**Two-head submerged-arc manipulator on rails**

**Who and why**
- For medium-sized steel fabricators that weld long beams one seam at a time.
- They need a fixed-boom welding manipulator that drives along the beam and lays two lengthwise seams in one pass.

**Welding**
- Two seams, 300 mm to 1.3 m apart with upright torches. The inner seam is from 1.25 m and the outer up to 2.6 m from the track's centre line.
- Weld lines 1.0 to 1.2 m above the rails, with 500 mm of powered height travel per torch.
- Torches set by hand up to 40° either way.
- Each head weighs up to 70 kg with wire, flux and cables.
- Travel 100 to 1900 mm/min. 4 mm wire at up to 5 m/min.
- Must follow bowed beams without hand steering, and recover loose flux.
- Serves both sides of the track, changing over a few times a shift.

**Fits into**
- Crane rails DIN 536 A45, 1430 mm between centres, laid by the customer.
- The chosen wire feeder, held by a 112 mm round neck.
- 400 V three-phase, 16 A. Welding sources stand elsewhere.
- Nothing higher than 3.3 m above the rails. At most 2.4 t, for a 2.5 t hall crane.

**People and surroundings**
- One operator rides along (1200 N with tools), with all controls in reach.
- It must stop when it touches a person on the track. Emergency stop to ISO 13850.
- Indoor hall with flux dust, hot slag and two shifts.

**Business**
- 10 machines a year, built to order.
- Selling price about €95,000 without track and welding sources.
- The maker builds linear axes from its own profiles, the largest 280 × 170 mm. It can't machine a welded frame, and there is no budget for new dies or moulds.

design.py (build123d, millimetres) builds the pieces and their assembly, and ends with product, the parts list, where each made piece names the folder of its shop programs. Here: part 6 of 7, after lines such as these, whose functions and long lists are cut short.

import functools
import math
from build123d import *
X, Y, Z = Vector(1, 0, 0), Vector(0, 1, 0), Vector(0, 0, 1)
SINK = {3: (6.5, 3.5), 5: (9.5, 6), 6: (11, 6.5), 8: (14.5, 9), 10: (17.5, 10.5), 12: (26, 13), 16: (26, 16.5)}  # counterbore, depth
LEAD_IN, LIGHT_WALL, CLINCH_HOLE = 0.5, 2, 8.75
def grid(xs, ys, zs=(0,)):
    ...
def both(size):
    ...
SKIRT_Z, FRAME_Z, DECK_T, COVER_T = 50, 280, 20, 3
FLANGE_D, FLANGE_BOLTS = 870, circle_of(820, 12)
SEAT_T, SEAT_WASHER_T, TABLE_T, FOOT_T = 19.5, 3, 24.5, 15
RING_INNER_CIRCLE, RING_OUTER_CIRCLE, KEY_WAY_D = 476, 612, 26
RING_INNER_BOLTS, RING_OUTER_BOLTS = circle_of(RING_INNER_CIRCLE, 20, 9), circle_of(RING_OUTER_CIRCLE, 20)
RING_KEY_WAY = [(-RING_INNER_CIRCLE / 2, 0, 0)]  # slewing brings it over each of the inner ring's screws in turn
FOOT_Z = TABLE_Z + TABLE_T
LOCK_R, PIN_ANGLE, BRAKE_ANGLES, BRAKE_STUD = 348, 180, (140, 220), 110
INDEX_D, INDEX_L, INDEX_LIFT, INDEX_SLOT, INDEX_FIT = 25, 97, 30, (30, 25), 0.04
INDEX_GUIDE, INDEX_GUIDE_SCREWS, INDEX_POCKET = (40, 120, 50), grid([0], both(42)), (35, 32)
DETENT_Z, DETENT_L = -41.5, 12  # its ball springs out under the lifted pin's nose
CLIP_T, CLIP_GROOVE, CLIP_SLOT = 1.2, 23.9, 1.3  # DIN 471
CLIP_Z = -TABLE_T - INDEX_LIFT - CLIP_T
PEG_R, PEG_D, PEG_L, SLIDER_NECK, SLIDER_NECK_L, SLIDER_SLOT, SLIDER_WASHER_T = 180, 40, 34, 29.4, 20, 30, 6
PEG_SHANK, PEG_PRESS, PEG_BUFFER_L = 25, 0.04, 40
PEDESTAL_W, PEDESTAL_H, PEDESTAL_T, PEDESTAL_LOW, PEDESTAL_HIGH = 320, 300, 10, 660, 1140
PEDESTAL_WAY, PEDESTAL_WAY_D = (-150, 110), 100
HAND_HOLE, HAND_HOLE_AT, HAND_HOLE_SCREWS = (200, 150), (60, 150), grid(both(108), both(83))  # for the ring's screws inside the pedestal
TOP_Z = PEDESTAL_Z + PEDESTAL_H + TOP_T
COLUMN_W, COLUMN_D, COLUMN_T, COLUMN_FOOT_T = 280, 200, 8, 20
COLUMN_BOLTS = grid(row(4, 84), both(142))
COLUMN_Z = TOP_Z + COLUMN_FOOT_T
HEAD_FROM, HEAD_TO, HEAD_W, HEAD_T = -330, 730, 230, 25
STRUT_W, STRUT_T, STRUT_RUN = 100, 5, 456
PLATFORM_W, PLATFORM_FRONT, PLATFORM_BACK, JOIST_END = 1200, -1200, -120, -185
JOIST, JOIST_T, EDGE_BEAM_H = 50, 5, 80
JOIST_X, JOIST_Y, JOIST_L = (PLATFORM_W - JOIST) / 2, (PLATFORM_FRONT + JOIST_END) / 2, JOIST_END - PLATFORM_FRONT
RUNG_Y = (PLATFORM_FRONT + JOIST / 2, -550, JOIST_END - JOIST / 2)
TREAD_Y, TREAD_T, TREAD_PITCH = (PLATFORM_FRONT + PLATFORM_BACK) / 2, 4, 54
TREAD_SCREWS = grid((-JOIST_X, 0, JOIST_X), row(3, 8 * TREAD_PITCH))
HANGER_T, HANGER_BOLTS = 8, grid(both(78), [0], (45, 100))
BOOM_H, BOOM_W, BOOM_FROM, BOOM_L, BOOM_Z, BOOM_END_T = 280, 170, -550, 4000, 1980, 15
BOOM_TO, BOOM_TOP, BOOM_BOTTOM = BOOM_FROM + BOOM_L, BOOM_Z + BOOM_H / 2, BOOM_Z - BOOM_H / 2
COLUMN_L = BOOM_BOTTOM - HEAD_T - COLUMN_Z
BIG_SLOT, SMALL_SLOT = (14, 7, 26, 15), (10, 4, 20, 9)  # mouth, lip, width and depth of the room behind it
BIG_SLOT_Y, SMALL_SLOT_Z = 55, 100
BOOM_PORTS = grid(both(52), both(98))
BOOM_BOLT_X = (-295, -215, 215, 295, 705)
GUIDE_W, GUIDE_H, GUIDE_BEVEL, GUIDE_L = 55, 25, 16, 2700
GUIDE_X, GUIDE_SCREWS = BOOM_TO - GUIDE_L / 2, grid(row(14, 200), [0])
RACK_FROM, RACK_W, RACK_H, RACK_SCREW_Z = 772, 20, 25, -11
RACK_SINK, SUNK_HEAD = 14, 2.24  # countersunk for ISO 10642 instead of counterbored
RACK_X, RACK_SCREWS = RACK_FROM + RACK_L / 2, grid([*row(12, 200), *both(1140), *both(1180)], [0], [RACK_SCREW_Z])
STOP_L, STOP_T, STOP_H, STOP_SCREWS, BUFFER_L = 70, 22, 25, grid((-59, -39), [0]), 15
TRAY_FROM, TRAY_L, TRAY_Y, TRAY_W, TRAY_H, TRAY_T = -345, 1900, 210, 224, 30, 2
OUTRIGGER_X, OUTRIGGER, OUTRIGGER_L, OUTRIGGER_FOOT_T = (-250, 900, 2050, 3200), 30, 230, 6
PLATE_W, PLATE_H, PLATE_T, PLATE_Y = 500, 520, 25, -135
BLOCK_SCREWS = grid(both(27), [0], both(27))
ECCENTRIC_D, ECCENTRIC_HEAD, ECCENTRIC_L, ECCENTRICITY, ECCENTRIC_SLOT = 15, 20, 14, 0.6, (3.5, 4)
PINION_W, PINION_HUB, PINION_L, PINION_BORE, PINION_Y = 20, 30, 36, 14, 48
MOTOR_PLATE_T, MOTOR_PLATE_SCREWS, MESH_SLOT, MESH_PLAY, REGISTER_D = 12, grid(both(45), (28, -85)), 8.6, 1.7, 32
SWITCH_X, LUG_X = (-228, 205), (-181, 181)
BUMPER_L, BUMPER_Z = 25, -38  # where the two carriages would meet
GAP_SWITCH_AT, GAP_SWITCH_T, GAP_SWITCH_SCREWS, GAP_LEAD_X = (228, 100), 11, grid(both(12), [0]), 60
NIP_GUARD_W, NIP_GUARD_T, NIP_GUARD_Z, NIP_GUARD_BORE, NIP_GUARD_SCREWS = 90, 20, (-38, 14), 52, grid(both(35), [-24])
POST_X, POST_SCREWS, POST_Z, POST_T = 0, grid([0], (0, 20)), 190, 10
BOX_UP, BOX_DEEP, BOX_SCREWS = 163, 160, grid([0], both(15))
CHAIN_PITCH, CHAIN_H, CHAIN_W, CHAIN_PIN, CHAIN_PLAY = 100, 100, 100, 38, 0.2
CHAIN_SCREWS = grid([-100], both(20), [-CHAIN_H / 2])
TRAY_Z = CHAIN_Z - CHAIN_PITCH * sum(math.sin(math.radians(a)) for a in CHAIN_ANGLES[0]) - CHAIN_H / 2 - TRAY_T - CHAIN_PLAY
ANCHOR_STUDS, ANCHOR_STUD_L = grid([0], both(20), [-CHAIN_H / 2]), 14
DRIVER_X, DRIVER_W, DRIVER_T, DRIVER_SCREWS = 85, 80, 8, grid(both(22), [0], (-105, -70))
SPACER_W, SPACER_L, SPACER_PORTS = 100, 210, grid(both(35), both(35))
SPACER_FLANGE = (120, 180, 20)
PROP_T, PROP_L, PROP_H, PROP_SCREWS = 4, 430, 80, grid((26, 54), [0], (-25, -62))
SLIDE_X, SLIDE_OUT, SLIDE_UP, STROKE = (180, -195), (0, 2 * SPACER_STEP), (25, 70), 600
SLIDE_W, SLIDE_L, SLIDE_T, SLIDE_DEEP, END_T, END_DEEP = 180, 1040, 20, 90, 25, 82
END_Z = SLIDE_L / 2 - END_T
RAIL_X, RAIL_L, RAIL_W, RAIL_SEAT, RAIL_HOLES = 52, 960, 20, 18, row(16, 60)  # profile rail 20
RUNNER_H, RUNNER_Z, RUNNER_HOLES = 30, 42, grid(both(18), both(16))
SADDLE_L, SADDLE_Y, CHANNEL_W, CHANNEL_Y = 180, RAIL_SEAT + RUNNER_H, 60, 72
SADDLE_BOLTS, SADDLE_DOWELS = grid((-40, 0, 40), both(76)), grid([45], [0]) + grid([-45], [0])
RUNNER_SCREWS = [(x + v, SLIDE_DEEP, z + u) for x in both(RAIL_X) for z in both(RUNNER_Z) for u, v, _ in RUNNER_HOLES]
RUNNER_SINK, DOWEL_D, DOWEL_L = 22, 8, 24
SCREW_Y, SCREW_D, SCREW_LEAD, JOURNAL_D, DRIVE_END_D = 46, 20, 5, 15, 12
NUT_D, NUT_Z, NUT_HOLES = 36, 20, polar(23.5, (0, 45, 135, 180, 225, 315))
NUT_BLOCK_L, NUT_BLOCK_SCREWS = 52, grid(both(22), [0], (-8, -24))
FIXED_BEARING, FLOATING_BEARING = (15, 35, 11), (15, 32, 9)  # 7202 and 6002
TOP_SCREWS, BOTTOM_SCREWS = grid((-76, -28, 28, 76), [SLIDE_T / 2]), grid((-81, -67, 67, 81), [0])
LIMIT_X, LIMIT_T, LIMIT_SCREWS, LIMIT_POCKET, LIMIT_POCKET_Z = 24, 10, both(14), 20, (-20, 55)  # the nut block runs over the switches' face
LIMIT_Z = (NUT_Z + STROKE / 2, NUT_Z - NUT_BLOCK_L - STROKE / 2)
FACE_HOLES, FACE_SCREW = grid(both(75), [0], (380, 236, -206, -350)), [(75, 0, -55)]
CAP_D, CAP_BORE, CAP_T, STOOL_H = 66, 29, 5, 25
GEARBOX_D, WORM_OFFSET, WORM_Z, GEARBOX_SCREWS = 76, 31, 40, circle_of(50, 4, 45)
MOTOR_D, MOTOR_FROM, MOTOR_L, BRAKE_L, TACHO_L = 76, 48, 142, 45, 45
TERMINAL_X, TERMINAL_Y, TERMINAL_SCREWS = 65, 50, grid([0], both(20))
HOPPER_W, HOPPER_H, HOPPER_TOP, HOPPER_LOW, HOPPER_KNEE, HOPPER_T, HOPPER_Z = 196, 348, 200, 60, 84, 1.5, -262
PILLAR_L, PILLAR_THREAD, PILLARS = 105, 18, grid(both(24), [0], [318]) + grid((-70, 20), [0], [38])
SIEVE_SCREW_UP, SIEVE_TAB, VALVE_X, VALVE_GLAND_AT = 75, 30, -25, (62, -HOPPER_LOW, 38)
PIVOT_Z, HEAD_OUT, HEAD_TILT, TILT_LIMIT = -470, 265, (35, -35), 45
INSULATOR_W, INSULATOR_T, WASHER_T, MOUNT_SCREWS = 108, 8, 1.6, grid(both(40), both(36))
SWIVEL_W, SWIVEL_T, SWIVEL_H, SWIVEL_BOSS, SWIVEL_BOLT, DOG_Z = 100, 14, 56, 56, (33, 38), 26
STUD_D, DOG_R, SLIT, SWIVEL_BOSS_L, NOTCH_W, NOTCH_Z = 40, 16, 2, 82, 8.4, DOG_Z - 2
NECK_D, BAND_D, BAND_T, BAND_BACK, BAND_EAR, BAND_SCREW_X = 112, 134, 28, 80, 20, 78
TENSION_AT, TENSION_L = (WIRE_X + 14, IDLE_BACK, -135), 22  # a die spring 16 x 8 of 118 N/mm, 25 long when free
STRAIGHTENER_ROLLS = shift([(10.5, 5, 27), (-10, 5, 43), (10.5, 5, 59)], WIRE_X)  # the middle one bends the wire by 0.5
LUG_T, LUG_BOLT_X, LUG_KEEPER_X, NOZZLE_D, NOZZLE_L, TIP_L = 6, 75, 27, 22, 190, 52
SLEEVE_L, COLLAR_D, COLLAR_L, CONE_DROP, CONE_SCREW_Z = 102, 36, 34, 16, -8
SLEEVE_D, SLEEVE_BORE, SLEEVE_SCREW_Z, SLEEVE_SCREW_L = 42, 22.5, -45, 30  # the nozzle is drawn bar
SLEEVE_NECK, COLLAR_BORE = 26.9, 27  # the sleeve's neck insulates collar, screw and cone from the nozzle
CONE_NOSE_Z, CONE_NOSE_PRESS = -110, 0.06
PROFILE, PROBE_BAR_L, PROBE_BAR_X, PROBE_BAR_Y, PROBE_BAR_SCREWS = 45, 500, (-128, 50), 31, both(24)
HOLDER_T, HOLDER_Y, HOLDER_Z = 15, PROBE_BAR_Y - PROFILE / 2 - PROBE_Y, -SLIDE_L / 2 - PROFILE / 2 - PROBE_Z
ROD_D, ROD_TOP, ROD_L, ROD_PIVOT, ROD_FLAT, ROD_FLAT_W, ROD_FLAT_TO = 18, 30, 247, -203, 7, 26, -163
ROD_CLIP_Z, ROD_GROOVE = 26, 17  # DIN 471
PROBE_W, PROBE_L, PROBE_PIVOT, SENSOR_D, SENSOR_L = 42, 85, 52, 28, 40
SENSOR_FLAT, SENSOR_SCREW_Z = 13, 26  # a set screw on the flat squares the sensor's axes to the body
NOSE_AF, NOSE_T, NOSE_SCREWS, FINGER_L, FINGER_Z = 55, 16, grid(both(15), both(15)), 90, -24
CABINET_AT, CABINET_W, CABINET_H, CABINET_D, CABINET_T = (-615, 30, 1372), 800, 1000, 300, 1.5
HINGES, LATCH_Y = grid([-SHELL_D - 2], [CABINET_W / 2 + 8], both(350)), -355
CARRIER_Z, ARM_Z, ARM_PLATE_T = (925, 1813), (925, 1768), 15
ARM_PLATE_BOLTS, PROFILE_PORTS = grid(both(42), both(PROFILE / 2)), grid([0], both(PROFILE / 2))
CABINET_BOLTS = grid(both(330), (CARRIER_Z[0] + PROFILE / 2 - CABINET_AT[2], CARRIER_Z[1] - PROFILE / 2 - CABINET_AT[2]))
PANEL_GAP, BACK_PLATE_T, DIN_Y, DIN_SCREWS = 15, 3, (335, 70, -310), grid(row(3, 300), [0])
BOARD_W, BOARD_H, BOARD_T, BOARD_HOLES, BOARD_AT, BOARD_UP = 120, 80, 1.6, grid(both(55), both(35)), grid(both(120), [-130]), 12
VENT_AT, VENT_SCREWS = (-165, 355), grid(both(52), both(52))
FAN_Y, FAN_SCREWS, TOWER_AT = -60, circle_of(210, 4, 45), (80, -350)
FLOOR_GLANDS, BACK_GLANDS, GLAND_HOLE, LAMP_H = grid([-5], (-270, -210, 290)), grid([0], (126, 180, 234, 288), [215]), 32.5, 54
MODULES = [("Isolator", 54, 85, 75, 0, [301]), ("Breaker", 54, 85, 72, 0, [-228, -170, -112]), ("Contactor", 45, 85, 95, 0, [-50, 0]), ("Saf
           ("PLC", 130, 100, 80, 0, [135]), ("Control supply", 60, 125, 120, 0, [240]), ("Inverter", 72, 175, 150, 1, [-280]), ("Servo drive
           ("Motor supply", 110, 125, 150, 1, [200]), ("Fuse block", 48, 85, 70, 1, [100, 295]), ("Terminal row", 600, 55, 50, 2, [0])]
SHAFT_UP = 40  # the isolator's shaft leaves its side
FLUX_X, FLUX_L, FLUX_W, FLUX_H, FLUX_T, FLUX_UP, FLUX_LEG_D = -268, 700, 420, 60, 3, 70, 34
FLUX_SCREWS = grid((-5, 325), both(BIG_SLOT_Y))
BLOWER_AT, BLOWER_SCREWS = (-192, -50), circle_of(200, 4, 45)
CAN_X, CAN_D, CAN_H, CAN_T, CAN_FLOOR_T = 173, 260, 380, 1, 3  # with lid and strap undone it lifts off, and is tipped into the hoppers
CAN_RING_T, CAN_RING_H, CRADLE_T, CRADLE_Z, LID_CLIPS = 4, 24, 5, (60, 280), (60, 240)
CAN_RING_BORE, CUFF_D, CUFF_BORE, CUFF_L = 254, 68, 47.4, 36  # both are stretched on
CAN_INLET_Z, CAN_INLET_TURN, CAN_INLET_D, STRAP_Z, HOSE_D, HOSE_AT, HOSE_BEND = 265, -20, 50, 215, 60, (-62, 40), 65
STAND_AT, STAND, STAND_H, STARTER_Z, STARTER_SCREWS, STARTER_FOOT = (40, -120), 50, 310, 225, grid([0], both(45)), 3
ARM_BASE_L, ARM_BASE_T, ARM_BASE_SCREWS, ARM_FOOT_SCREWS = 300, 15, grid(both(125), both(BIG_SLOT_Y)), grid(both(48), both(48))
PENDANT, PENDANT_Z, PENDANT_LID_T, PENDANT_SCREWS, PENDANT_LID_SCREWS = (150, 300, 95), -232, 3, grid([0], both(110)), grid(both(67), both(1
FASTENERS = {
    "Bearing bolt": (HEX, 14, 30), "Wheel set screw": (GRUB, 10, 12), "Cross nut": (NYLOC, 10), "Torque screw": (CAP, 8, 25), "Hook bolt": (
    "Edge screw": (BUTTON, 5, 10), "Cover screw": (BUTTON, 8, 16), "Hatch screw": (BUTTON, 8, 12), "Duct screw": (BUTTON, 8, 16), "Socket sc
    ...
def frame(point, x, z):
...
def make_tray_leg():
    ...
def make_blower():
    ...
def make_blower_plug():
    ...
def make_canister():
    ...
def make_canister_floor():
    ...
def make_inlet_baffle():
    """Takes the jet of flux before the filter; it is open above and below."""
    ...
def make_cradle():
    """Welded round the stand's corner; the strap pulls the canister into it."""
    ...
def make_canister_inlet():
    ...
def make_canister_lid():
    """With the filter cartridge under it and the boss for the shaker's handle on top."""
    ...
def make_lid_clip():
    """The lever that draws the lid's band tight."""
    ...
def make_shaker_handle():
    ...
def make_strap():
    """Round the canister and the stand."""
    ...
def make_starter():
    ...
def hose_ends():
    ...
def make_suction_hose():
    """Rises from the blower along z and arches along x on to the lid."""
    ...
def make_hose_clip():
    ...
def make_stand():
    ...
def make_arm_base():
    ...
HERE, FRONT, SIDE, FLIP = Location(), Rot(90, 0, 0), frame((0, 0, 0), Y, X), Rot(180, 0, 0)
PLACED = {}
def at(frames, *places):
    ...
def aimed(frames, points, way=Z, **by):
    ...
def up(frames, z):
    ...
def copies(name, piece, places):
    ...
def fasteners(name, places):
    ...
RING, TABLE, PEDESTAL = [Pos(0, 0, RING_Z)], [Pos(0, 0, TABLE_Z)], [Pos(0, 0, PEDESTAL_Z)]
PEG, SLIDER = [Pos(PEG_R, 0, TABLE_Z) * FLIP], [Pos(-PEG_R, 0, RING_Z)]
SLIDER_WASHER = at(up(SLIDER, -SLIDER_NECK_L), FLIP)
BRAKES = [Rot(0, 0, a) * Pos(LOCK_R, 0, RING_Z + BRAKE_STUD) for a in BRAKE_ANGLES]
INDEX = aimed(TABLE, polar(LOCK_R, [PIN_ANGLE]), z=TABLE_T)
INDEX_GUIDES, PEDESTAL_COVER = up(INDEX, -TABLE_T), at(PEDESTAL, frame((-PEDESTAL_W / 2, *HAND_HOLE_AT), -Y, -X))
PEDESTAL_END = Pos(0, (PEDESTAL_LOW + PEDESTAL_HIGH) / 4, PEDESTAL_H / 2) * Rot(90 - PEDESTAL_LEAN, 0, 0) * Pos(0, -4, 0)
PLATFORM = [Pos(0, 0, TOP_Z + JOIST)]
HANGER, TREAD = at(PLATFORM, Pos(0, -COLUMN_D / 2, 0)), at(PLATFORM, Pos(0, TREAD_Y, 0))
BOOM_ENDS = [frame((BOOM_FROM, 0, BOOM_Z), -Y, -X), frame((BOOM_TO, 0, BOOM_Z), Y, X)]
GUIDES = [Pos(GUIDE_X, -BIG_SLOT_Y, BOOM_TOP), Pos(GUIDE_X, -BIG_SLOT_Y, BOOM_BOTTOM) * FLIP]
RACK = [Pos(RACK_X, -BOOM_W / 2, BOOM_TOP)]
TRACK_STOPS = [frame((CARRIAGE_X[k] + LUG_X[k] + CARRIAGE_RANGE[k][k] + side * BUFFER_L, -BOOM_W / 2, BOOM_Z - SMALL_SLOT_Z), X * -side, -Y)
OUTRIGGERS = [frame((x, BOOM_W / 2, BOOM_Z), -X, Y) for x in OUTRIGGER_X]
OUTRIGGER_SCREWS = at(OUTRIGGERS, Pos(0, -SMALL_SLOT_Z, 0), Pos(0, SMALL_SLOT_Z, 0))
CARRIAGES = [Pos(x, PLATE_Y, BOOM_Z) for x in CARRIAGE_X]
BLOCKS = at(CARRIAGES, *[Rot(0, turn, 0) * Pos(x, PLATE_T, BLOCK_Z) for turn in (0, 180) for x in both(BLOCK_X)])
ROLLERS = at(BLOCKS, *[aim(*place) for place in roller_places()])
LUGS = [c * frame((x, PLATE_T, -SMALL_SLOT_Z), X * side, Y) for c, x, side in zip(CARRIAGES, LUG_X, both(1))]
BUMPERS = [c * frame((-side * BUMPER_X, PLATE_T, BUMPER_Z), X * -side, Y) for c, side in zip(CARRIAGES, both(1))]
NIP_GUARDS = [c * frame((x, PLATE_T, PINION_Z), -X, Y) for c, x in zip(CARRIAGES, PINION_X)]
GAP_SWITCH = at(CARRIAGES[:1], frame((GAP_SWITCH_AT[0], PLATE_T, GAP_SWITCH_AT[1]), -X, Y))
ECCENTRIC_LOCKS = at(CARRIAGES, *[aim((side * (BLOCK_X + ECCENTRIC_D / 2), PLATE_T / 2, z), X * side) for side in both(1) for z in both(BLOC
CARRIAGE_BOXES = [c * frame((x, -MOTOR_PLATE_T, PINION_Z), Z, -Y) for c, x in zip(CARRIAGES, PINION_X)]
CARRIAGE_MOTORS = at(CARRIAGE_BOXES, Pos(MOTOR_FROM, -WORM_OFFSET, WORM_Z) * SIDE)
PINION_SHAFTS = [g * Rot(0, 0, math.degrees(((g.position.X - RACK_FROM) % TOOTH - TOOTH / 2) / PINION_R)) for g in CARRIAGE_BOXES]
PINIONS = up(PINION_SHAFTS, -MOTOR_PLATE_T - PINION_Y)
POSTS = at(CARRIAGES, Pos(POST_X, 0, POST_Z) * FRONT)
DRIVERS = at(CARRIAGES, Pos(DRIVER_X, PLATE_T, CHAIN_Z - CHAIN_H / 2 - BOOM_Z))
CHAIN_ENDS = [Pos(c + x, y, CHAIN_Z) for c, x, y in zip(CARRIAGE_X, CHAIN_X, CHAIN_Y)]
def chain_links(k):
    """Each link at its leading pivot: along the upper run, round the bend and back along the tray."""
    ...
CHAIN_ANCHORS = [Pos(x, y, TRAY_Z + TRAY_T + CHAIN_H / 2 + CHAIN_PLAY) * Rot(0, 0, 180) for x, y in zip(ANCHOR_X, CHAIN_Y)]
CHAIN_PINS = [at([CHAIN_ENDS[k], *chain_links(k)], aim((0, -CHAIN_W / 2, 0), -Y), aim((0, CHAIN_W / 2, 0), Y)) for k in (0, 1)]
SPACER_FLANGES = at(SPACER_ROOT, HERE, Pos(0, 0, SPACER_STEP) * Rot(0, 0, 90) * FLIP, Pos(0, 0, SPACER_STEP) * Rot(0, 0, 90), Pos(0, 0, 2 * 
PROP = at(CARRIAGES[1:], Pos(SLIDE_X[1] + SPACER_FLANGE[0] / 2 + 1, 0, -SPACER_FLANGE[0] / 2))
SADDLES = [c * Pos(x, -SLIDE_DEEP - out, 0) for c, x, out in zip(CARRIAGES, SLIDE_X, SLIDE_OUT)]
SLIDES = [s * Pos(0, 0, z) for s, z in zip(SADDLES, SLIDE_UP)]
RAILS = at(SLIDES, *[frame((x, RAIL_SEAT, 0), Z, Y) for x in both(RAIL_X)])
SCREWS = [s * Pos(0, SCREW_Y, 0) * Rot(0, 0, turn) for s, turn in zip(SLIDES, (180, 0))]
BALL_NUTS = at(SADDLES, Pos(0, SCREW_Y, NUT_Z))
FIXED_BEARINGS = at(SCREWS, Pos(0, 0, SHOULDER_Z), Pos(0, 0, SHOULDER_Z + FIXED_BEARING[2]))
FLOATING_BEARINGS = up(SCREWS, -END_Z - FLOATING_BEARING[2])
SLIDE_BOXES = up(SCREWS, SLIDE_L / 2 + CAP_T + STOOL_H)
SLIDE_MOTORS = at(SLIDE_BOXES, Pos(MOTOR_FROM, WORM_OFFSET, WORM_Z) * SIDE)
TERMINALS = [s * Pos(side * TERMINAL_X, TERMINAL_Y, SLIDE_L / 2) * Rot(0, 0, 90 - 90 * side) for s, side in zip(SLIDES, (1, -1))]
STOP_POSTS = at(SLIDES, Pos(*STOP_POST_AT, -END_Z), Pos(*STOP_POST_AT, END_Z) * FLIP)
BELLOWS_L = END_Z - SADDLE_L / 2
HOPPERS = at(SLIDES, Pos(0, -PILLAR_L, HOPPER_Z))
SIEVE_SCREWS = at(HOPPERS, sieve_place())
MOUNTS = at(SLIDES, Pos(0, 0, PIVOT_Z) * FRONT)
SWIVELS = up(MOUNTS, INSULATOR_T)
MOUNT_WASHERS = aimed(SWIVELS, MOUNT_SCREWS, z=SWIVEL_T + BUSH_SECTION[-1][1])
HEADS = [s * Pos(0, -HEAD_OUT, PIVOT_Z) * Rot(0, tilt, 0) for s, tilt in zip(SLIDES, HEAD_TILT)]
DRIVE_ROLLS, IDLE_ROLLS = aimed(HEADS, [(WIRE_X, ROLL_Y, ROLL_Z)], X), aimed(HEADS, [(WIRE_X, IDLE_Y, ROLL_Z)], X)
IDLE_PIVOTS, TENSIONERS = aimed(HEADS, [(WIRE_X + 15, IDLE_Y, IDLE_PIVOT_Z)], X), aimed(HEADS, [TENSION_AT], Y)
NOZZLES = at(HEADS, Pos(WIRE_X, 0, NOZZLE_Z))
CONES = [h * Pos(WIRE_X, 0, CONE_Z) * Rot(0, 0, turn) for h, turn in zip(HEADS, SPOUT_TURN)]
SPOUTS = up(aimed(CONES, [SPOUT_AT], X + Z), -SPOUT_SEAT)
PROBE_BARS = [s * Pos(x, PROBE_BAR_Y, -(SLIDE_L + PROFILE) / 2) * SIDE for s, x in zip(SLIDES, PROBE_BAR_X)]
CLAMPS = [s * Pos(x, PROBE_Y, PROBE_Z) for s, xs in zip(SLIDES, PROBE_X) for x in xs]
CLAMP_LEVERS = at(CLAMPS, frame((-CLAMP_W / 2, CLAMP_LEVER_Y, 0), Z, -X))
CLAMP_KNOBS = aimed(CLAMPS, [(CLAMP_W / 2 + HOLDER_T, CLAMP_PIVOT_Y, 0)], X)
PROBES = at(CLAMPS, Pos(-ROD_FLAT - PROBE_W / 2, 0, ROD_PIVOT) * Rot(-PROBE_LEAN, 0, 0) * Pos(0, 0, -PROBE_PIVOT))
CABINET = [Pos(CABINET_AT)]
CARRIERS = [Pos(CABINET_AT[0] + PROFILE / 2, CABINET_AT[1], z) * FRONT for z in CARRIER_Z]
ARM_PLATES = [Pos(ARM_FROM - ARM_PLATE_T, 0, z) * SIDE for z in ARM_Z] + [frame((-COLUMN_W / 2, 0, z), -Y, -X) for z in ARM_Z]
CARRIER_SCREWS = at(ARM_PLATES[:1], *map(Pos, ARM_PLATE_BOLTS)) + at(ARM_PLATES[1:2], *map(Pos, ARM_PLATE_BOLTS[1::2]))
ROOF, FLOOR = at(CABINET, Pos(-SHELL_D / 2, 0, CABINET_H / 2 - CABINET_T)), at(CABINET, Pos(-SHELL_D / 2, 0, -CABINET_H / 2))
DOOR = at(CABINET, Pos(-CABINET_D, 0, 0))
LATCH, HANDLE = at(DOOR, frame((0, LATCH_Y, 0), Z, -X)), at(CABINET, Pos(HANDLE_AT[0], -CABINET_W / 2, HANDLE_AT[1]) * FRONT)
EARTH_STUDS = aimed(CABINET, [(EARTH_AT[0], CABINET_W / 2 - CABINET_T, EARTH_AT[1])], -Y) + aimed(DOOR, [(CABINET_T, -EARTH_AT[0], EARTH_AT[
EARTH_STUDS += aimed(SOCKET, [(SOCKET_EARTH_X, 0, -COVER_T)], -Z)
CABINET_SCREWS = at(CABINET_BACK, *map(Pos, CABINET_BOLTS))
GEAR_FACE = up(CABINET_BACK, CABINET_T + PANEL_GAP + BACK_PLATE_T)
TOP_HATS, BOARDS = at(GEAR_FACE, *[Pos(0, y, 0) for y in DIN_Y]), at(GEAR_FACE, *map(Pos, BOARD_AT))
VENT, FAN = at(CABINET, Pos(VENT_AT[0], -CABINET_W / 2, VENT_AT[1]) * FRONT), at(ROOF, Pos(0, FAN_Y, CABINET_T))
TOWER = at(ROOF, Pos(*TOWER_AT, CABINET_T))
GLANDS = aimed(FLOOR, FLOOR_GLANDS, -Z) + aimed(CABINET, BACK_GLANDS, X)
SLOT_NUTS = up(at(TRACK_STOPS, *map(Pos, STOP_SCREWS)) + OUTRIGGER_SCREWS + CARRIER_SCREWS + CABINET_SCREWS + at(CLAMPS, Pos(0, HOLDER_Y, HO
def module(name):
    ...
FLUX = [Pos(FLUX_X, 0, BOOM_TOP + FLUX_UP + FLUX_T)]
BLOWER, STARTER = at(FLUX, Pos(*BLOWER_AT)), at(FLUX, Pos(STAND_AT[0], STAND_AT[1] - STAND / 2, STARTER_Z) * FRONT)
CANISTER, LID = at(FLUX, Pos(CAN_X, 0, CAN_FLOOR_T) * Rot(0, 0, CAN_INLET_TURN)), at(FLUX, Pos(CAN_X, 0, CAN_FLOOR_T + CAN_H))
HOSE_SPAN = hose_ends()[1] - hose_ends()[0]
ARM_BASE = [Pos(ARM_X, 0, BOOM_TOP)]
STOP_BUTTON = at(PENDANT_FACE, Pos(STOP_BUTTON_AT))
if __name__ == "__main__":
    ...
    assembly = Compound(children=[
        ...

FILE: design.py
        *fasteners("Outer ring screw", aimed(TABLE, RING_OUTER_BOLTS, z=TABLE_T)),  # Outer ring screw
        *copies("Slew peg", make_slew_peg(), PEG),  # Slew peg
        *copies("Peg buffer", make_rolled_band(PEG_D, (PEG_D - PEG_SHANK) / 2, PEG_BUFFER_L), PEG),  # Peg buffer
        *copies("Stop ring", make_stop_ring(), RING),  # Stop ring
        *copies("Stop slider", make_stop_slider(), SLIDER),  # Stop slider
        *copies("Slider washer", make_rolled_band(40, 11.5, SLIDER_WASHER_T), SLIDER_WASHER),  # Slider washer
        *fasteners("Slider bolt", up(SLIDER, PEG_L)),  # Slider bolt
        *fasteners("Slider nut", up(SLIDER_WASHER, SLIDER_WASHER_T)),  # Slider nut
        *copies("Pedestal foot", make_pedestal_foot(), [Pos(0, 0, FOOT_Z)]),  # Pedestal foot
        *copies("Pedestal side", make_pedestal_side(), at(PEDESTAL, Pos(PEDESTAL_W / 2 - PEDESTAL_T, 0, 0) * SIDE)),  # Pedestal side
        *copies("Pedestal cable side", make_pedestal_cable_side(), at(PEDESTAL, Pos(-PEDESTAL_W / 2, 0, 0) * SIDE)),  # Pedestal cable side
        *copies("Pedestal grommet", make_grommet(PEDESTAL_WAY_D, 92, PEDESTAL_T), aimed(PEDESTAL, [(-PEDESTAL_W / 2, *PEDESTAL_WAY)], -X)),  # Pedestal grommet
        *copies("Pedestal end", make_pedestal_end(), at(PEDESTAL, PEDESTAL_END, Rot(0, 0, 180) * PEDESTAL_END)),  # Pedestal end
        *copies("Pedestal top", make_pedestal_top(), up(PEDESTAL, PEDESTAL_H)),  # Pedestal top
        *fasteners("Flange bolt", aimed(PEDESTAL, FLANGE_BOLTS)),  # Flange bolt
        *fasteners("Flange nut", aimed(TABLE, FLANGE_BOLTS, -Z)),  # Flange nut
        *copies("Brake screw", make_stud(16, BRAKE_STUD, 26), BRAKES),  # Brake screw
        *copies("Brake lever", make_lever(108, 32), BRAKES),  # Brake lever
        *copies("Index pin", make_index_pin(), INDEX),  # Index pin
        *copies("Index circlip", make_circlip(CLIP_GROOVE, 3), up(INDEX, CLIP_Z)),  # Index circlip
        *copies("Index guide", make_index_guide(), INDEX_GUIDES),  # Index guide
        *fasteners("Index guide screw", aimed(INDEX_GUIDES, INDEX_GUIDE_SCREWS, -Z, z=SINK[16][1] - INDEX_GUIDE[2])),  # Index guide screw
        *copies("Index detent", make_detent(), aimed(INDEX_GUIDES, [((INDEX_FIT - INDEX_D) / 2, 0, DETENT_Z)], -X)),  # Index detent
        *copies("Foot plug", make_hole_plug(KEY_WAY_D), aimed(PEDESTAL, RING_KEY_WAY)),  # Foot plug
        *copies("Pedestal cover", make_pedestal_cover(), PEDESTAL_COVER),  # Pedestal cover
        *fasteners("Pedestal cover screw", aimed(PEDESTAL_COVER, HAND_HOLE_SCREWS, z=COVER_T)),  # Pedestal cover screw
        *copies("Column foot", make_column_foot(), [Pos(0, 0, TOP_Z)]),  # Column foot
        *copies("Column", make_column(), [Pos(0, 0, COLUMN_Z + COLUMN_L / 2)]),  # Column
        *copies("Column head", make_column_head(), [Pos(0, 0, BOOM_BOTTOM - HEAD_T)]),  # Column head
        *copies("Strut", make_strut(), [Pos((COLUMN_W + STRUT_RUN) / 2, 0, BOOM_BOTTOM - HEAD_T - STRUT_RUN / 2) * Rot(0, 45, 0)]),  # Strut
        *fasteners("Column bolt", aimed([HERE], COLUMN_BOLTS, z=COLUMN_Z)),  # Column bolt
        *copies("Joist", make_platform_beam(), at(PLATFORM, *[Pos(x, JOIST_Y, -JOIST / 2) * FRONT for x in (-JOIST_X, 0)])),  # Joist
        *copies("Edge beam", make_platform_beam(EDGE_BEAM_H), at(PLATFORM, Pos(JOIST_X, JOIST_Y, -EDGE_BEAM_H / 2) * FRONT)),  # Edge beam
        *copies("Rung", make_rung(), at(PLATFORM, *[Pos(p) * SIDE for p in grid(both(JOIST_X / 2), RUNG_Y, [-JOIST / 2])])),  # Rung
        *copies("Joist cap", make_tube_cap(), at(PLATFORM, Pos(-JOIST_X, PLATFORM_FRONT, -JOIST / 2) * FRONT)),  # Joist cap
        *copies("Edge beam cap", make_tube_cap(EDGE_BEAM_H), at(PLATFORM, Pos(JOIST_X, PLATFORM_FRONT, -EDGE_BEAM_H / 2) * FRONT)),  # Edge beam cap
        *copies("Platform hanger", make_platform_hanger(), HANGER),  # Platform hanger
        *copies("Column doubler", make_column_doubler(), at(HANGER, Pos(0, COLUMN_T, 0))),  # Column doubler
        *fasteners("Platform bolt", aimed(HANGER, HANGER_BOLTS, -Y, y=-HANGER_T)),  # Platform bolt
        *copies("Tread plate", make_tread_plate(), TREAD),  # Tread plate
        *fasteners("Tread screw", aimed(TREAD, TREAD_SCREWS, z=TREAD_T)),  # Tread screw
        *copies("Boom", make_boom(), [Pos(BOOM_FROM, 0, BOOM_Z) * SIDE]),  # Boom
        *copies("Boom end", make_boom_end(), BOOM_ENDS),  # Boom end
        *fasteners("Boom end screw", aimed(BOOM_ENDS, BOOM_PORTS, z=BOOM_END_T - SINK[10][1])),  # Boom end screw
        *copies("Column slot bar", make_column_slot_bar(), [Pos((HEAD_FROM + HEAD_TO) / 2, y, BOOM_BOTTOM + BIG_SLOT[1]) * FLIP for y in both(BIG_SLOT_Y)]),  # Column slot bar
        *fasteners("Boom bolt", aimed([HERE], grid(BOOM_BOLT_X, both(BIG_SLOT_Y)), -Z, z=BOOM_BOTTOM - HEAD_T)),  # Boom bolt
        *copies("Guide slot bar", make_guide_slot_bar(), up(GUIDES, -BIG_SLOT[1])),  # Guide slot bar
        *copies("V guide", make_guide(), GUIDES),  # V guide
        *fasteners("Guide screw", aimed(GUIDES, GUIDE_SCREWS, z=GUIDE_H - SINK[10][1])),  # Guide screw
        *copies("Rack", make_rack(), RACK),  # Rack
        *fasteners("Rack screw", aimed(RACK, RACK_SCREWS, -Y, y=(RACK_SINK - 6 * SUNK_HEAD) / 2 - RACK_W)),  # Rack screw
        *copies("Slot nut", make_slot_nut(), SLOT_NUTS),  # Slot nut
        *copies("Slot block", make_slot_bar(), up(at(up(FLUX, -FLUX_UP - FLUX_T), *map(Pos, FLUX_SCREWS)) + at(ARM_BASE, *map(Pos, ARM_BASE_SCREWS)), -BIG_SLOT[1])),  # Slot block
        *copies("Stop block", make_stop_block(), LUGS + TRACK_STOPS + BUMPERS),  # Stop block
        *fasteners("Stop screw", aimed(TRACK_STOPS, STOP_SCREWS, z=STOP_T - SINK[8][1])),  # Stop screw
        *copies("Buffer", make_buffer(), aimed(TRACK_STOPS, [(0, 0, STOP_T / 2)], X)),  # Buffer
        *copies("Carriage buffer", make_buffer(BUMPER_L), aimed(BUMPERS, [(0, 0, STOP_T / 2)], X)),  # Carriage buffer
        *copies("Outrigger foot", make_outrigger_foot(), OUTRIGGERS),  # Outrigger foot
        *copies("Outrigger", make_outrigger(), at(OUTRIGGERS, Pos(0, TRAY_Z - OUTRIGGER / 2 - BOOM_Z, OUTRIGGER_FOOT_T + OUTRIGGER_L / 2))),  # Outrigger
        *copies("Chain tray", make_chain_tray(), [Pos(TRAY_FROM + x, TRAY_Y, TRAY_Z) for x in (0, TRAY_L)]),  # Chain tray
        *copies("Tray divider", make_tray_divider(), PLACED["Chain tray"][1:]),  # Tray divider
        *fasteners("Outrigger screw", up(OUTRIGGER_SCREWS, OUTRIGGER_FOOT_T)),  # Outrigger screw
        *copies("Inner carriage plate", make_carriage_plate(), CARRIAGES[:1]),  # Inner carriage plate
        *copies("Outer carriage plate", make_outer_carriage_plate(), CARRIAGES[1:]),  # Outer carriage plate
        *copies("Roller block", make_roller_block(), BLOCKS),  # Roller block
        *fasteners("Block screw", aimed(BLOCKS, BLOCK_SCREWS, -Y, y=SINK[12][1] - PLATE_T)),  # Block screw
        *copies("Eccentric pin", make_eccentric_pin(), at(BLOCKS, Pos(ECCENTRICITY, 0, 0) * FRONT)),  # Eccentric pin
        *fasteners("Eccentric lock screw", up(ECCENTRIC_LOCKS, FASTENERS["Eccentric lock screw"][2])),  # Eccentric lock screw
        *copies("Roller stud", make_roller_stud(), ROLLERS),  # Roller stud
        *copies("Roller", make_roller(), ROLLERS),  # Roller
        *copies("Nip guard", make_nip_guard(), NIP_GUARDS),  # Nip guard
        *fasteners("Nip guard screw", aimed(NIP_GUARDS, NIP_GUARD_SCREWS, z=NIP_GUARD_T - SINK[6][1])),  # Nip guard screw
        *fasteners("Lug screw", aimed([place for pair in zip(LUGS, BUMPERS) for place in pair], STOP_SCREWS, z=STOP_T - SINK[8][1])),  # Lug screw
        *copies("Track switch", make_track_switch(), [c * Pos(x, 0, -SMALL_SLOT_Z) * FRONT for c, x in zip(CARRIAGES, SWITCH_X)]),  # Track switch
        *copies("Gap switch", make_gap_switch(), GAP_SWITCH),  # Gap switch
        *fasteners("Gap switch screw", aimed(GAP_SWITCH, GAP_SWITCH_SCREWS, z=GAP_SWITCH_T)),  # Gap switch screw

        *copies("Motor plate", make_motor_plate(), up(CARRIAGE_BOXES, -MOTOR_PLATE_T)),  # Motor plate
        *fasteners("Motor plate screw", aimed(CARRIAGE_BOXES, MOTOR_PLATE_SCREWS)),  # Motor plate screw
        *fasteners("Gearbox screw", aimed(CARRIAGE_BOXES, GEARBOX_SCREWS, -Z, z=SINK[5][1] - MOTOR_PLATE_T)),  # Gearbox screw
        *copies("Carriage gearbox", make_gearbox(-1), CARRIAGE_BOXES),  # Carriage gearbox
        *copies("Carriage worm wheel", make_worm_wheel(False), PINION_SHAFTS),  # Carriage worm wheel
        *copies("Carriage motor stator", make_dc_motor(), CARRIAGE_MOTORS),  # Carriage motor stator
        *copies("Carriage motor rotor", make_dc_rotor(TACHO_L - 10), CARRIAGE_MOTORS),  # Carriage motor rotor
        *copies("Carriage tachometer", make_shaft_unit(62, TACHO_L, 13, False), up(CARRIAGE_MOTORS, MOTOR_L)),  # Carriage tachometer
        *copies("Pinion", make_pinion(), PINIONS),  # Pinion
        *fasteners("Pinion set screw", aimed(PINIONS, [(-PINION_BORE / 2 - FASTENERS["Pinion set screw"][2], 0, (PINION_W + PINION_L) / 2)], -X)),  # Pinion set screw
        *copies("Box post", make_box_post(), POSTS),  # Box post
        *fasteners("Post screw", aimed(POSTS, POST_SCREWS, z=POST_T)),  # Post screw
        *copies("Junction box", make_case(90, 62, BOX_DEEP, BOX_SCREWS, 5), at(POSTS, Pos(0, BOX_UP, 0) * FLIP)),  # Junction box
        *fasteners("Box screw", aimed(POSTS, BOX_SCREWS, y=BOX_UP, z=POST_T)),  # Box screw
        *copies("Inner chain driver", make_chain_driver(), DRIVERS[:1]),  # Inner chain driver
        *copies("Outer chain driver", make_outer_chain_driver(), DRIVERS[1:]),  # Outer chain driver
        *fasteners("Driver screw", aimed(DRIVERS, DRIVER_SCREWS, Y, y=DRIVER_T)),  # Driver screw
        *copies("Chain end", make_chain_link(True), CHAIN_ENDS),  # Chain end
        *copies("Chain link", make_chain_link(), chain_links(0) + chain_links(1)),  # Chain link
        *copies("Chain pin", make_chain_pin(), CHAIN_PINS[0] + CHAIN_PINS[1]),  # Chain pin
        *copies("Chain anchor", make_chain_anchor(), CHAIN_ANCHORS),  # Chain anchor
        *fasteners("Anchor nut", aimed(CHAIN_ANCHORS, ANCHOR_STUDS, -Z, z=-TRAY_T - CHAIN_PLAY)),  # Anchor nut
        *fasteners("Chain screw", aimed(CHAIN_ENDS, CHAIN_SCREWS, z=7)),  # Chain screw
        *fasteners("Chain nut", aimed(CHAIN_ENDS, CHAIN_SCREWS, -Z, z=-DRIVER_T)),  # Chain nut
        *copies("Spacer", make_spacer(), up(SPACER_FLANGES[::2], SPACER_FLANGE[2])),  # Spacer
        *copies("Spacer flange", make_spacer_flange(), SPACER_FLANGES),  # Spacer flange
        *fasteners("Spacer screw", aimed(SPACER_FLANGES, SPACER_PORTS, -Z, z=SINK[10][1])),  # Spacer screw
        *fasteners("Spacer root screw", aimed(SPACER_FLANGES[:1], SADDLE_BOLTS, z=SPACER_FLANGE[2])),  # Spacer root screw
        *fasteners("Spacer nut", aimed(SPACER_FLANGES[1:2], SADDLE_BOLTS, z=SPACER_FLANGE[2])),  # Spacer nut
        *fasteners("Spacer bolt", aimed(SPACER_FLANGES[2:3], SADDLE_BOLTS, z=SPACER_FLANGE[2])),  # Spacer bolt
        *fasteners("Outer saddle screw", aimed(SPACER_FLANGES[3:], SADDLE_BOLTS, z=SPACER_FLANGE[2])),  # Outer saddle screw
        *copies("Spacer gusset", make_spacer_prop(), PROP),  # Spacer gusset
        *fasteners("Prop screw", aimed(PROP, PROP_SCREWS, -Y, y=-PROP_T)),  # Prop screw
        *copies("Saddle", make_saddle(), SADDLES),  # Saddle
        *fasteners("Saddle screw", aimed(at(SADDLES[:1], FRONT), SADDLE_BOLTS, -Z, z=-SLIDE_DEEP - PLATE_T)),  # Saddle screw
        *copies("Dowel", make_pin(DOWEL_D, DOWEL_L), aimed(at(SADDLES, Pos(0, SLIDE_DEEP, 0) * FRONT) + SPACER_FLANGES[::2], SADDLE_DOWELS, z=-DOWEL_L / 2)),  # Dowel
        *copies("Slide plate", make_slide_plate(), SLIDES),  # Slide plate
        *copies("Profile rail", make_rail(), RAILS),  # Profile rail
        *fasteners("Rail screw", aimed(RAILS, grid(RAIL_HOLES, [0], [9]))),  # Rail screw
        *copies("Rail carriage", make_runner(), at(SADDLES, *[frame(p, Z, Y) for p in grid(both(RAIL_X), [RAIL_SEAT], both(RUNNER_Z))])),  # Rail carriage
        *fasteners("Runner screw", aimed(SADDLES, RUNNER_SCREWS, Y, y=-RUNNER_SINK)),  # Runner screw
        *copies("Nut block", make_nut_block(), SADDLES),  # Nut block
        *fasteners("Nut block screw", aimed(SADDLES, NUT_BLOCK_SCREWS, Y, y=SLIDE_DEEP - SINK[6][1])),  # Nut block screw
        *copies("Ball screw", make_ball_screw(), SCREWS),  # Ball screw
        *copies("Ball nut", make_ball_nut(), BALL_NUTS),  # Ball nut
        *fasteners("Nut screw", aimed(BALL_NUTS, NUT_HOLES, z=10)),  # Nut screw
        *copies("Top plate", make_top_plate(), up(SLIDES, END_Z)),  # Top plate
        *fasteners("Top plate screw", aimed(SLIDES, TOP_SCREWS, z=SLIDE_L / 2 - SINK[6][1])),  # Top plate screw
        *copies("Bottom plate", make_bottom_plate(), up(SLIDES, -END_Z)),  # Bottom plate
        *fasteners("Bottom plate screw", aimed(SLIDES, BOTTOM_SCREWS, -Y, y=SINK[6][1], z=-END_Z - END_T / 2)),  # Bottom plate screw
        *copies("Thrust bearing inner ring", make_bearing_ring(FIXED_BEARING, False), FIXED_BEARINGS),  # Thrust bearing inner ring
        *copies("Thrust bearing outer ring", make_bearing_ring(FIXED_BEARING, True), FIXED_BEARINGS),  # Thrust bearing outer ring
        *copies("End bearing inner ring", make_bearing_ring(FLOATING_BEARING, False), FLOATING_BEARINGS),  # End bearing inner ring
        *copies("End bearing outer ring", make_bearing_ring(FLOATING_BEARING, True), FLOATING_BEARINGS),  # End bearing outer ring
        *copies("Lock nut", make_lock_nut(), up(SCREWS, SLIDE_L / 2)),  # Lock nut
        *copies("Screw key", make_key(4, 4, 32), at(SLIDE_BOXES, Pos(DRIVE_END_D / 2 - 2.5, 0, 22))),  # Screw key
        *copies("Bearing cap", make_bearing_cap(), up(SCREWS, SLIDE_L / 2)),  # Bearing cap
        *copies("Stool", make_sleeve(10, 5.3, STOOL_H), aimed(SLIDE_BOXES, GEARBOX_SCREWS, z=-STOOL_H)),  # Stool
        *fasteners("Stool screw", aimed(SCREWS, GEARBOX_SCREWS, -Z, z=END_Z)),  # Stool screw
        *copies("Slide gearbox", make_gearbox(1), SLIDE_BOXES),  # Slide gearbox
        *copies("Slide worm wheel", make_worm_wheel(True), SLIDE_BOXES),  # Slide worm wheel
        *copies("Slide motor stator", make_dc_motor(), SLIDE_MOTORS),  # Slide motor stator
        *copies("Slide motor rotor", make_dc_rotor(BRAKE_L + TACHO_L - 10), SLIDE_MOTORS),  # Slide motor rotor
        *copies("Slide brake", make_shaft_unit(70, BRAKE_L, 13), up(SLIDE_MOTORS, MOTOR_L)),  # Slide brake
        *copies("Slide tachometer", make_shaft_unit(62, TACHO_L, 13, False), up(SLIDE_MOTORS, MOTOR_L + BRAKE_L)),  # Slide tachometer
        *copies("Stop post", make_stop_post(), STOP_POSTS),  # Stop post
        *copies("Limit switch", make_limit_switch(), at(SLIDES, *[frame((LIMIT_X, SLIDE_T - LIMIT_T, z), Z, Y) for z in LIMIT_Z])),  # Limit switch
        *fasteners("Limit screw", aimed(SLIDES, [(LIMIT_X, SLIDE_T - SINK[3][1], z + step) for z in LIMIT_Z for step in LIMIT_SCREWS], Y)),  # Limit screw
        *fasteners("Face screw", aimed(SLIDES, FACE_SCREW, -Y)),  # Face screw
        *copies("Inner top bellows", make_bellows(BELLOWS_L + SLIDE_UP[0]), up(SADDLES[:1], SADDLE_L / 2)),  # Inner top bellows
        *copies("Inner bottom bellows", make_bellows(BELLOWS_L - SLIDE_UP[0]), up(SLIDES[:1], -END_Z)),  # Inner bottom bellows
        *copies("Outer top bellows", make_bellows(BELLOWS_L + SLIDE_UP[1]), up(SADDLES[1:], SADDLE_L / 2)),  # Outer top bellows
        *copies("Outer bottom bellows", make_bellows(BELLOWS_L - SLIDE_UP[1]), up(SLIDES[1:], -END_Z)),  # Outer bottom bellows
        *copies("Terminal box", make_terminal_box(), TERMINALS),  # Terminal box
        *copies("Elbow plug", make_elbow_plug(), at(TERMINALS, Pos(25, 0, 22))),  # Elbow plug
        *fasteners("Terminal box screw", aimed(TERMINALS, TERMINAL_SCREWS, -Z, z=-END_T)),  # Terminal box screw
        *copies("Pillar", make_pillar(), aimed(SLIDES, PILLARS, -Y, z=HOPPER_Z)),  # Pillar
        *copies("Hopper back", make_hopper_back(), HOPPERS),  # Hopper back
        *copies("Hopper side", make_hopper_side(), at(HOPPERS, Pos(-HOPPER_W / 2, 0, 0), Pos(HOPPER_W / 2 - HOPPER_T, 0, 0))),  # Hopper side
        *copies("Hopper front", make_hopper_front(), HOPPERS),  # Hopper front
        *copies("Flux valve", make_flux_valve(), HOPPERS),  # Flux valve
        *copies("Valve seal", make_valve_seal(), HOPPERS),  # Valve seal
        *copies("Sieve", make_sieve(), at(HOPPERS, Pos((sieve_place() * Pos(0, SIEVE_TAB, -HOPPER_T)).position))),  # Sieve
        *copies("Clinch nut", make_clinch_nut(), at(SIEVE_SCREWS, Pos(0, 0, -2 * HOPPER_T) * FLIP)),  # Clinch nut
        *fasteners("Sieve screw", SIEVE_SCREWS),  # Sieve screw
        *fasteners("Hopper screw", aimed(HOPPERS, PILLARS[:2], -Y, y=-HOPPER_T)),  # Hopper screw
        *fasteners("Valve screw", aimed(HOPPERS, PILLARS[2:], -Y, y=-HOPPER_LOW)),  # Valve screw
        *copies("Valve gland", make_gland(12, 7, 17), aimed(HOPPERS, [VALVE_GLAND_AT], -Y)),  # Valve gland
        *copies("Insulator", make_insulator(), MOUNTS),  # Insulator
        *copies("Swivel block", make_swivel_block(), SWIVELS),  # Swivel block
        *copies("Insulating bush", make_insulating_bush(), aimed(SWIVELS, MOUNT_SCREWS, z=SWIVEL_T)),  # Insulating bush
        *copies("Mount washer", make_rolled_band(16, 3.8, WASHER_T), MOUNT_WASHERS),  # Mount washer
        *fasteners("Mount screw", up(MOUNT_WASHERS, WASHER_T)),  # Mount screw
        *fasteners("Swivel bolt", aimed(SWIVELS, [(SWIVEL_BOSS / 2, *SWIVEL_BOLT)], X)),  # Swivel bolt
        *fasteners("Dog screw", aimed(SWIVELS, [(0, -DOG_R - FASTENERS["Dog screw"][2], DOG_Z)], -Y)),  # Dog screw
        *copies("Swivel stud", make_swivel_stud(), [s * Pos(0, 0, 2) * Rot(0, 0, -tilt) for s, tilt in zip(SWIVELS, HEAD_TILT)]),  # Swivel stud
        *copies("Band", make_band(), HEADS),  # Band
        *copies("Band cap", make_band_cap(), at(HEADS, Rot(0, 0, 180))),  # Band cap
        *fasteners("Band screw", aimed(HEADS, grid(both(BAND_SCREW_X), [-BAND_EAR]), -Y)),  # Band screw
        *copies("Feed gearbox", make_feed_gearbox(), HEADS),  # Feed gearbox
        *copies("Feed motor stator", make_feed_motor(), HEADS),  # Feed motor stator
        *copies("Feed motor rotor", make_feed_rotor(), HEADS),  # Feed motor rotor
        *copies("Feed tachometer", make_shaft_unit(78, 20, 13, False), up(HEADS, 184)),  # Feed tachometer
        *copies("Feed plate", make_feed_plate(), HEADS),  # Feed plate
        *copies("Drive roll", make_drive_roll(), DRIVE_ROLLS),  # Drive roll
        *copies("Idle arm", make_idle_arm(), HEADS),  # Idle arm
        *copies("Idle roll", make_idle_roll(), IDLE_ROLLS),  # Idle roll
        *copies("Idle spring", make_rolled_band(16, 4, TENSION_L), TENSIONERS),  # Idle spring
        *copies("Straightener", make_straightener(), HEADS),  # Straightener
        *copies("Straightener roll", make_straightener_roll(), aimed(HEADS, STRAIGHTENER_ROLLS, -Y)),  # Straightener roll
        *copies("Current lug", make_current_lug(), NOZZLES),  # Current lug
        *fasteners("Lug bolt", aimed(NOZZLES, [(LUG_BOLT_X, 0, LUG_T)])),  # Lug bolt
        *fasteners("Lug nut", aimed(NOZZLES, [(LUG_BOLT_X, 0, 0)], -Z)),  # Lug nut
        *fasteners("Lug keeper screw", aimed(NOZZLES, [(LUG_KEEPER_X, 0, 0)], -Z)),  # Lug keeper screw
        *copies("Nozzle", make_nozzle(), NOZZLES),  # Nozzle
        *copies("Contact tip", make_contact_tip(), up(NOZZLES, -NOZZLE_L)),  # Contact tip
        *copies("Nozzle sleeve", make_nozzle_sleeve(), up(NOZZLES, -SLEEVE_L)),  # Nozzle sleeve
        *copies("Sleeve screw", make_sleeve_screw(), aimed(NOZZLES, [(-NOZZLE_D / 2 - SLEEVE_SCREW_L, 0, SLEEVE_SCREW_Z)], -X)),  # Sleeve screw
        *copies("Cone collar", make_cone_collar(), up(CONES, CONE_DROP - COLLAR_L)),  # Cone collar
        *copies("Flux cone", make_flux_cone(), CONES),  # Flux cone
        *copies("Cone nose", make_cone_nose(), up(CONES, CONE_NOSE_Z)),  # Cone nose
        *fasteners("Cone screw", aimed(CONES, [(-SLEEVE_NECK / 2 - FASTENERS["Cone screw"][2], 0, CONE_SCREW_Z)], -X)),  # Cone screw
        *copies("Flux spout", make_flux_spout(), SPOUTS),  # Flux spout
        *copies("Inner probe bar", make_probe_bar(), PROBE_BARS[:1]),  # Inner probe bar
        *copies("Outer probe bar", make_outer_probe_bar(), PROBE_BARS[1:]),  # Outer probe bar
        *copies("Bar cap", make_profile_cap(1), up(at(PROBE_BARS, HERE, FLIP), PROBE_BAR_L / 2)),  # Bar cap
        *fasteners("Bar screw", aimed(SLIDES, grid(PROBE_BAR_SCREWS, [PROBE_BAR_Y], [-SLIDE_L / 2 - PROFILE]), -Z)),  # Bar screw
        *copies("Probe holder", make_probe_holder(), CLAMPS),  # Probe holder
        *fasteners("Holder screw", aimed(CLAMPS, [(0, HOLDER_Y - HOLDER_T, HOLDER_Z)], -Y)),  # Holder screw
        *copies("Rod clamp", make_rod_clamp(), CLAMPS),  # Rod clamp
        *copies("Clamp lever stud", make_stud(8, 40, 13), CLAMP_LEVERS),  # Clamp lever stud
        *copies("Clamp lever", make_lever(63, 18.5), CLAMP_LEVERS),  # Clamp lever
        *copies("Star knob stud", make_stud(8, 30, 14), CLAMP_KNOBS),  # Star knob stud
        *copies("Star knob", make_star_knob(), CLAMP_KNOBS),  # Star knob
        *copies("Probe rod", make_probe_rod(), CLAMPS),  # Probe rod
        *copies("Rod circlip", make_circlip(ROD_GROOVE, 2.4), up(CLAMPS, ROD_CLIP_Z)),  # Rod circlip
        *fasteners("Probe screw", aimed(CLAMPS, [(ROD_FLAT, 0, ROD_PIVOT)], X)),  # Probe screw
        *copies("Probe body", make_probe_body(), PROBES),  # Probe body
        *copies("Probe gland", make_gland(12, 7, 17), up(PROBES, PROBE_L)),  # Probe gland
        *copies("Probe sensor", make_probe_sensor(), PROBES),  # Probe sensor
        *fasteners("Sensor screw", aimed(PROBES, [(-SENSOR_FLAT - FASTENERS["Sensor screw"][2], 0, SENSOR_SCREW_Z)], -X)),  # Sensor screw
        *copies("Probe stick", make_probe_stick(), PROBES),  # Probe stick
        *copies("Probe nose", make_probe_nose(), PROBES),  # Probe nose
        *fasteners("Nose screw", aimed(PROBES, NOSE_SCREWS, -Z, z=SINK[3][1] - NOSE_T)),  # Nose screw
        *copies("Probe finger", make_probe_finger(), up(PROBES, FINGER_Z)),  # Probe finger
        *copies("Arm plate", make_arm_plate(), ARM_PLATES),  # Arm plate
        *copies("Cabinet arm", make_cabinet_arm(), up(ARM_PLATES[:2], ARM_PLATE_T)),  # Cabinet arm
        *fasteners("Arm screw", aimed(ARM_PLATES, PROFILE_PORTS, -Z, z=SINK[8][1])),  # Arm screw
        *fasteners("Arm root screw", aimed(ARM_PLATES[2:], ARM_PLATE_BOLTS, z=ARM_PLATE_T)),  # Arm root screw
        *copies("Cabinet carrier", make_cabinet_carrier(), CARRIERS),  # Cabinet carrier
        *copies("Carrier cap", make_profile_cap(2), up(at(CARRIERS, HERE, FLIP), CABINET_W / 2 - 4)),  # Carrier cap
        *fasteners("Carrier screw", up(CARRIER_SCREWS, ARM_PLATE_T)),  # Carrier screw
        *copies("Cabinet shell", make_cabinet_shell(), CABINET),  # Cabinet shell
        *copies("Cabinet roof", make_cabinet_roof(), ROOF),  # Cabinet roof
        *copies("Cabinet floor", make_cabinet_floor(), FLOOR),  # Cabinet floor
        *copies("Hinge pin half", make_hinge(False), at(CABINET, *map(Pos, HINGES))),  # Hinge pin half
        *copies("Hinge socket half", make_hinge(True), at(CABINET, *map(Pos, HINGES))),  # Hinge socket half
        *copies("Door", make_door(), DOOR),  # Door
        *copies("Door seal", make_door_seal(), at(DOOR, Pos(CABINET_T, 0, 0))),  # Door seal
        *copies("Earth stud", make_earth_stud(), EARTH_STUDS),  # Earth stud
        *fasteners("Earth nut", up(EARTH_STUDS, 1)),  # Earth nut
        *copies("Latch body", make_latch_body(), LATCH),  # Latch body
        *copies("Latch spindle", make_latch_spindle(), LATCH),  # Latch spindle
        *copies("Latch cam", make_latch_cam(), LATCH),  # Latch cam
        *copies("Panel nut", make_thin_nut(22, 27, 5), at(up(LATCH + TOWER, -CABINET_T) + up(STOP_BUTTON, -PENDANT_LID_T) + up(HANDLE, -CABINET_T), FLIP)),  # Panel nut
        *copies("Plate spacer", make_standoff(8, 19, PANEL_GAP, 12, 11), up(CABINET_SCREWS, CABINET_T)),  # Plate spacer
        *copies("Back plate", make_back_plate(), up(GEAR_FACE, -BACK_PLATE_T)),  # Back plate
        *fasteners("Cabinet screw", aimed(GEAR_FACE, CABINET_BOLTS)),  # Cabinet screw
        *copies("Top-hat rail", make_top_hat_rail(), TOP_HATS),  # Top-hat rail
        *fasteners("Top-hat screw", aimed(TOP_HATS, DIN_SCREWS, z=1)),  # Top-hat screw
        *fasteners("Top-hat nut", aimed(TOP_HATS, DIN_SCREWS, -Z, z=-BACK_PLATE_T)),  # Top-hat nut
        *module("Isolator"),  # Isolator
        *copies("Isolator shaft", make_isolator_shaft(), at(PLACED["Isolator"], Pos(MODULES[0][1] / 2, 0, SHAFT_UP) * SIDE)),  # Isolator shaft
        *copies("Isolator handle", make_isolator_handle(), HANDLE),  # Isolator handle
        *module("Breaker"),  # Breaker
        *module("Contactor"),  # Contactor
        *module("Safety relay"),  # Safety relay
        *module("PLC"),  # PLC
        *module("Control supply"),  # Control supply
        *module("Inverter"),  # Inverter
        *module("Servo drive"),  # Servo drive
        *module("Motor supply"),  # Motor supply
        *module("Fuse block"),  # Fuse block
        *module("Terminal row"),  # Terminal row
        *copies("Standoff", make_standoff(3, 5.5, BOARD_UP, 6, 7), aimed(BOARDS, BOARD_HOLES)),  # Standoff
        *copies("Tracker board", make_tracker_board(), up(BOARDS, BOARD_UP)),  # Tracker board
        *fasteners("Board screw", aimed(BOARDS, BOARD_HOLES, z=BOARD_UP + BOARD_T)),  # Board screw
        *copies("Vent", make_vent(), VENT),  # Vent
        *fasteners("Vent screw", aimed(VENT, VENT_SCREWS, -Z, z=-CABINET_T)),  # Vent screw
        *copies("Roof fan", make_roof_fan(), FAN),  # Roof fan
        *fasteners("Fan screw", aimed(FAN, FAN_SCREWS, -Z, z=-CABINET_T)),  # Fan screw
        *copies("Tower foot", make_tower_foot(), TOWER),  # Tower foot
        *copies("Green lamp", make_tower_lamp(), up(TOWER, 140)),  # Green lamp
        *copies("Red lamp", make_tower_lamp(), up(TOWER, 140 + LAMP_H)),  # Red lamp
        *copies("Tower cap", make_tower_lamp(12), up(TOWER, 140 + 2 * LAMP_H)),  # Tower cap
        *copies("Cabinet gland", make_gland(32, 22, 38), GLANDS),  # Cabinet gland
        *copies("Gland nut", make_thin_nut(32, 38, 6), at(GLANDS, Pos(0, 0, -CABINET_T) * FLIP)),  # Gland nut
        *copies("Flux tray", make_flux_tray(), FLUX),  # Flux tray
        *copies("Stand", make_stand(), at(FLUX, Pos(*STAND_AT, STAND_H / 2))),  # Stand
        *copies("Tray leg", make_tray_leg(), aimed(FLUX, FLUX_SCREWS, z=-FLUX_UP - FLUX_T)),  # Tray leg
        *fasteners("Flux tray screw", aimed(FLUX, FLUX_SCREWS)),  # Flux tray screw
        *copies("Blower", make_blower(), BLOWER),  # Blower
        *copies("Blower plug", make_blower_plug(), aimed(BLOWER, [(135, -131, 178)], -X)),  # Blower plug
        *fasteners("Blower screw", aimed(BLOWER, BLOWER_SCREWS, -Z, z=-FLUX_T)),  # Blower screw
        *copies("Starter", make_starter(), STARTER),  # Starter
        *fasteners("Starter screw", aimed(STARTER, STARTER_SCREWS, -Z, z=-LIGHT_WALL)),  # Starter screw
        *copies("Canister floor", make_canister_floor(), at(FLUX, Pos(CAN_X, 0, 0))),  # Canister floor
        *copies("Canister", make_canister(), CANISTER),  # Canister
        *copies("Canister inlet", make_canister_inlet(), aimed(CANISTER, [(CAN_D / 2 - 6, 0, CAN_INLET_Z)], X)),  # Canister inlet
        *copies("Inlet cuff", make_sleeve(CUFF_D, CUFF_BORE, CUFF_L), aimed(CANISTER, [(CAN_D / 2 + 3, 0, CAN_INLET_Z)], X)),  # Inlet cuff
        *copies("Inlet baffle", make_inlet_baffle(), up(CANISTER, CAN_INLET_Z)),  # Inlet baffle
        *copies("Canister ring", make_sleeve(CAN_D + 2 * CAN_RING_T, CAN_RING_BORE, CAN_RING_H), CANISTER),  # Canister ring
        *copies("Cradle", make_cradle(), at(FLUX, *[Pos(CAN_X, 0, z) for z in CRADLE_Z])),  # Cradle
        *copies("Filter lid", make_canister_lid(), LID),  # Filter lid
        *copies("Lid clip", make_lid_clip(), at(LID, *[Rot(0, 0, turn) for turn in LID_CLIPS])),  # Lid clip
        *copies("Shaker handle", make_shaker_handle(), up(LID, 46)),  # Shaker handle
        *copies("Strap", make_strap(), at(FLUX, Pos(CAN_X, 0, STRAP_Z))),  # Strap

        *copies("Suction hose", make_suction_hose(), at(FLUX, frame(hose_ends()[0], (HOSE_SPAN.X, HOSE_SPAN.Y, 0), Z))),  # Suction hose
        *copies("Hose clip", make_hose_clip(), at(FLUX, *map(Pos, hose_ends()))),  # Hose clip
        *copies("Arm base", make_arm_base(), ARM_BASE),  # Arm base
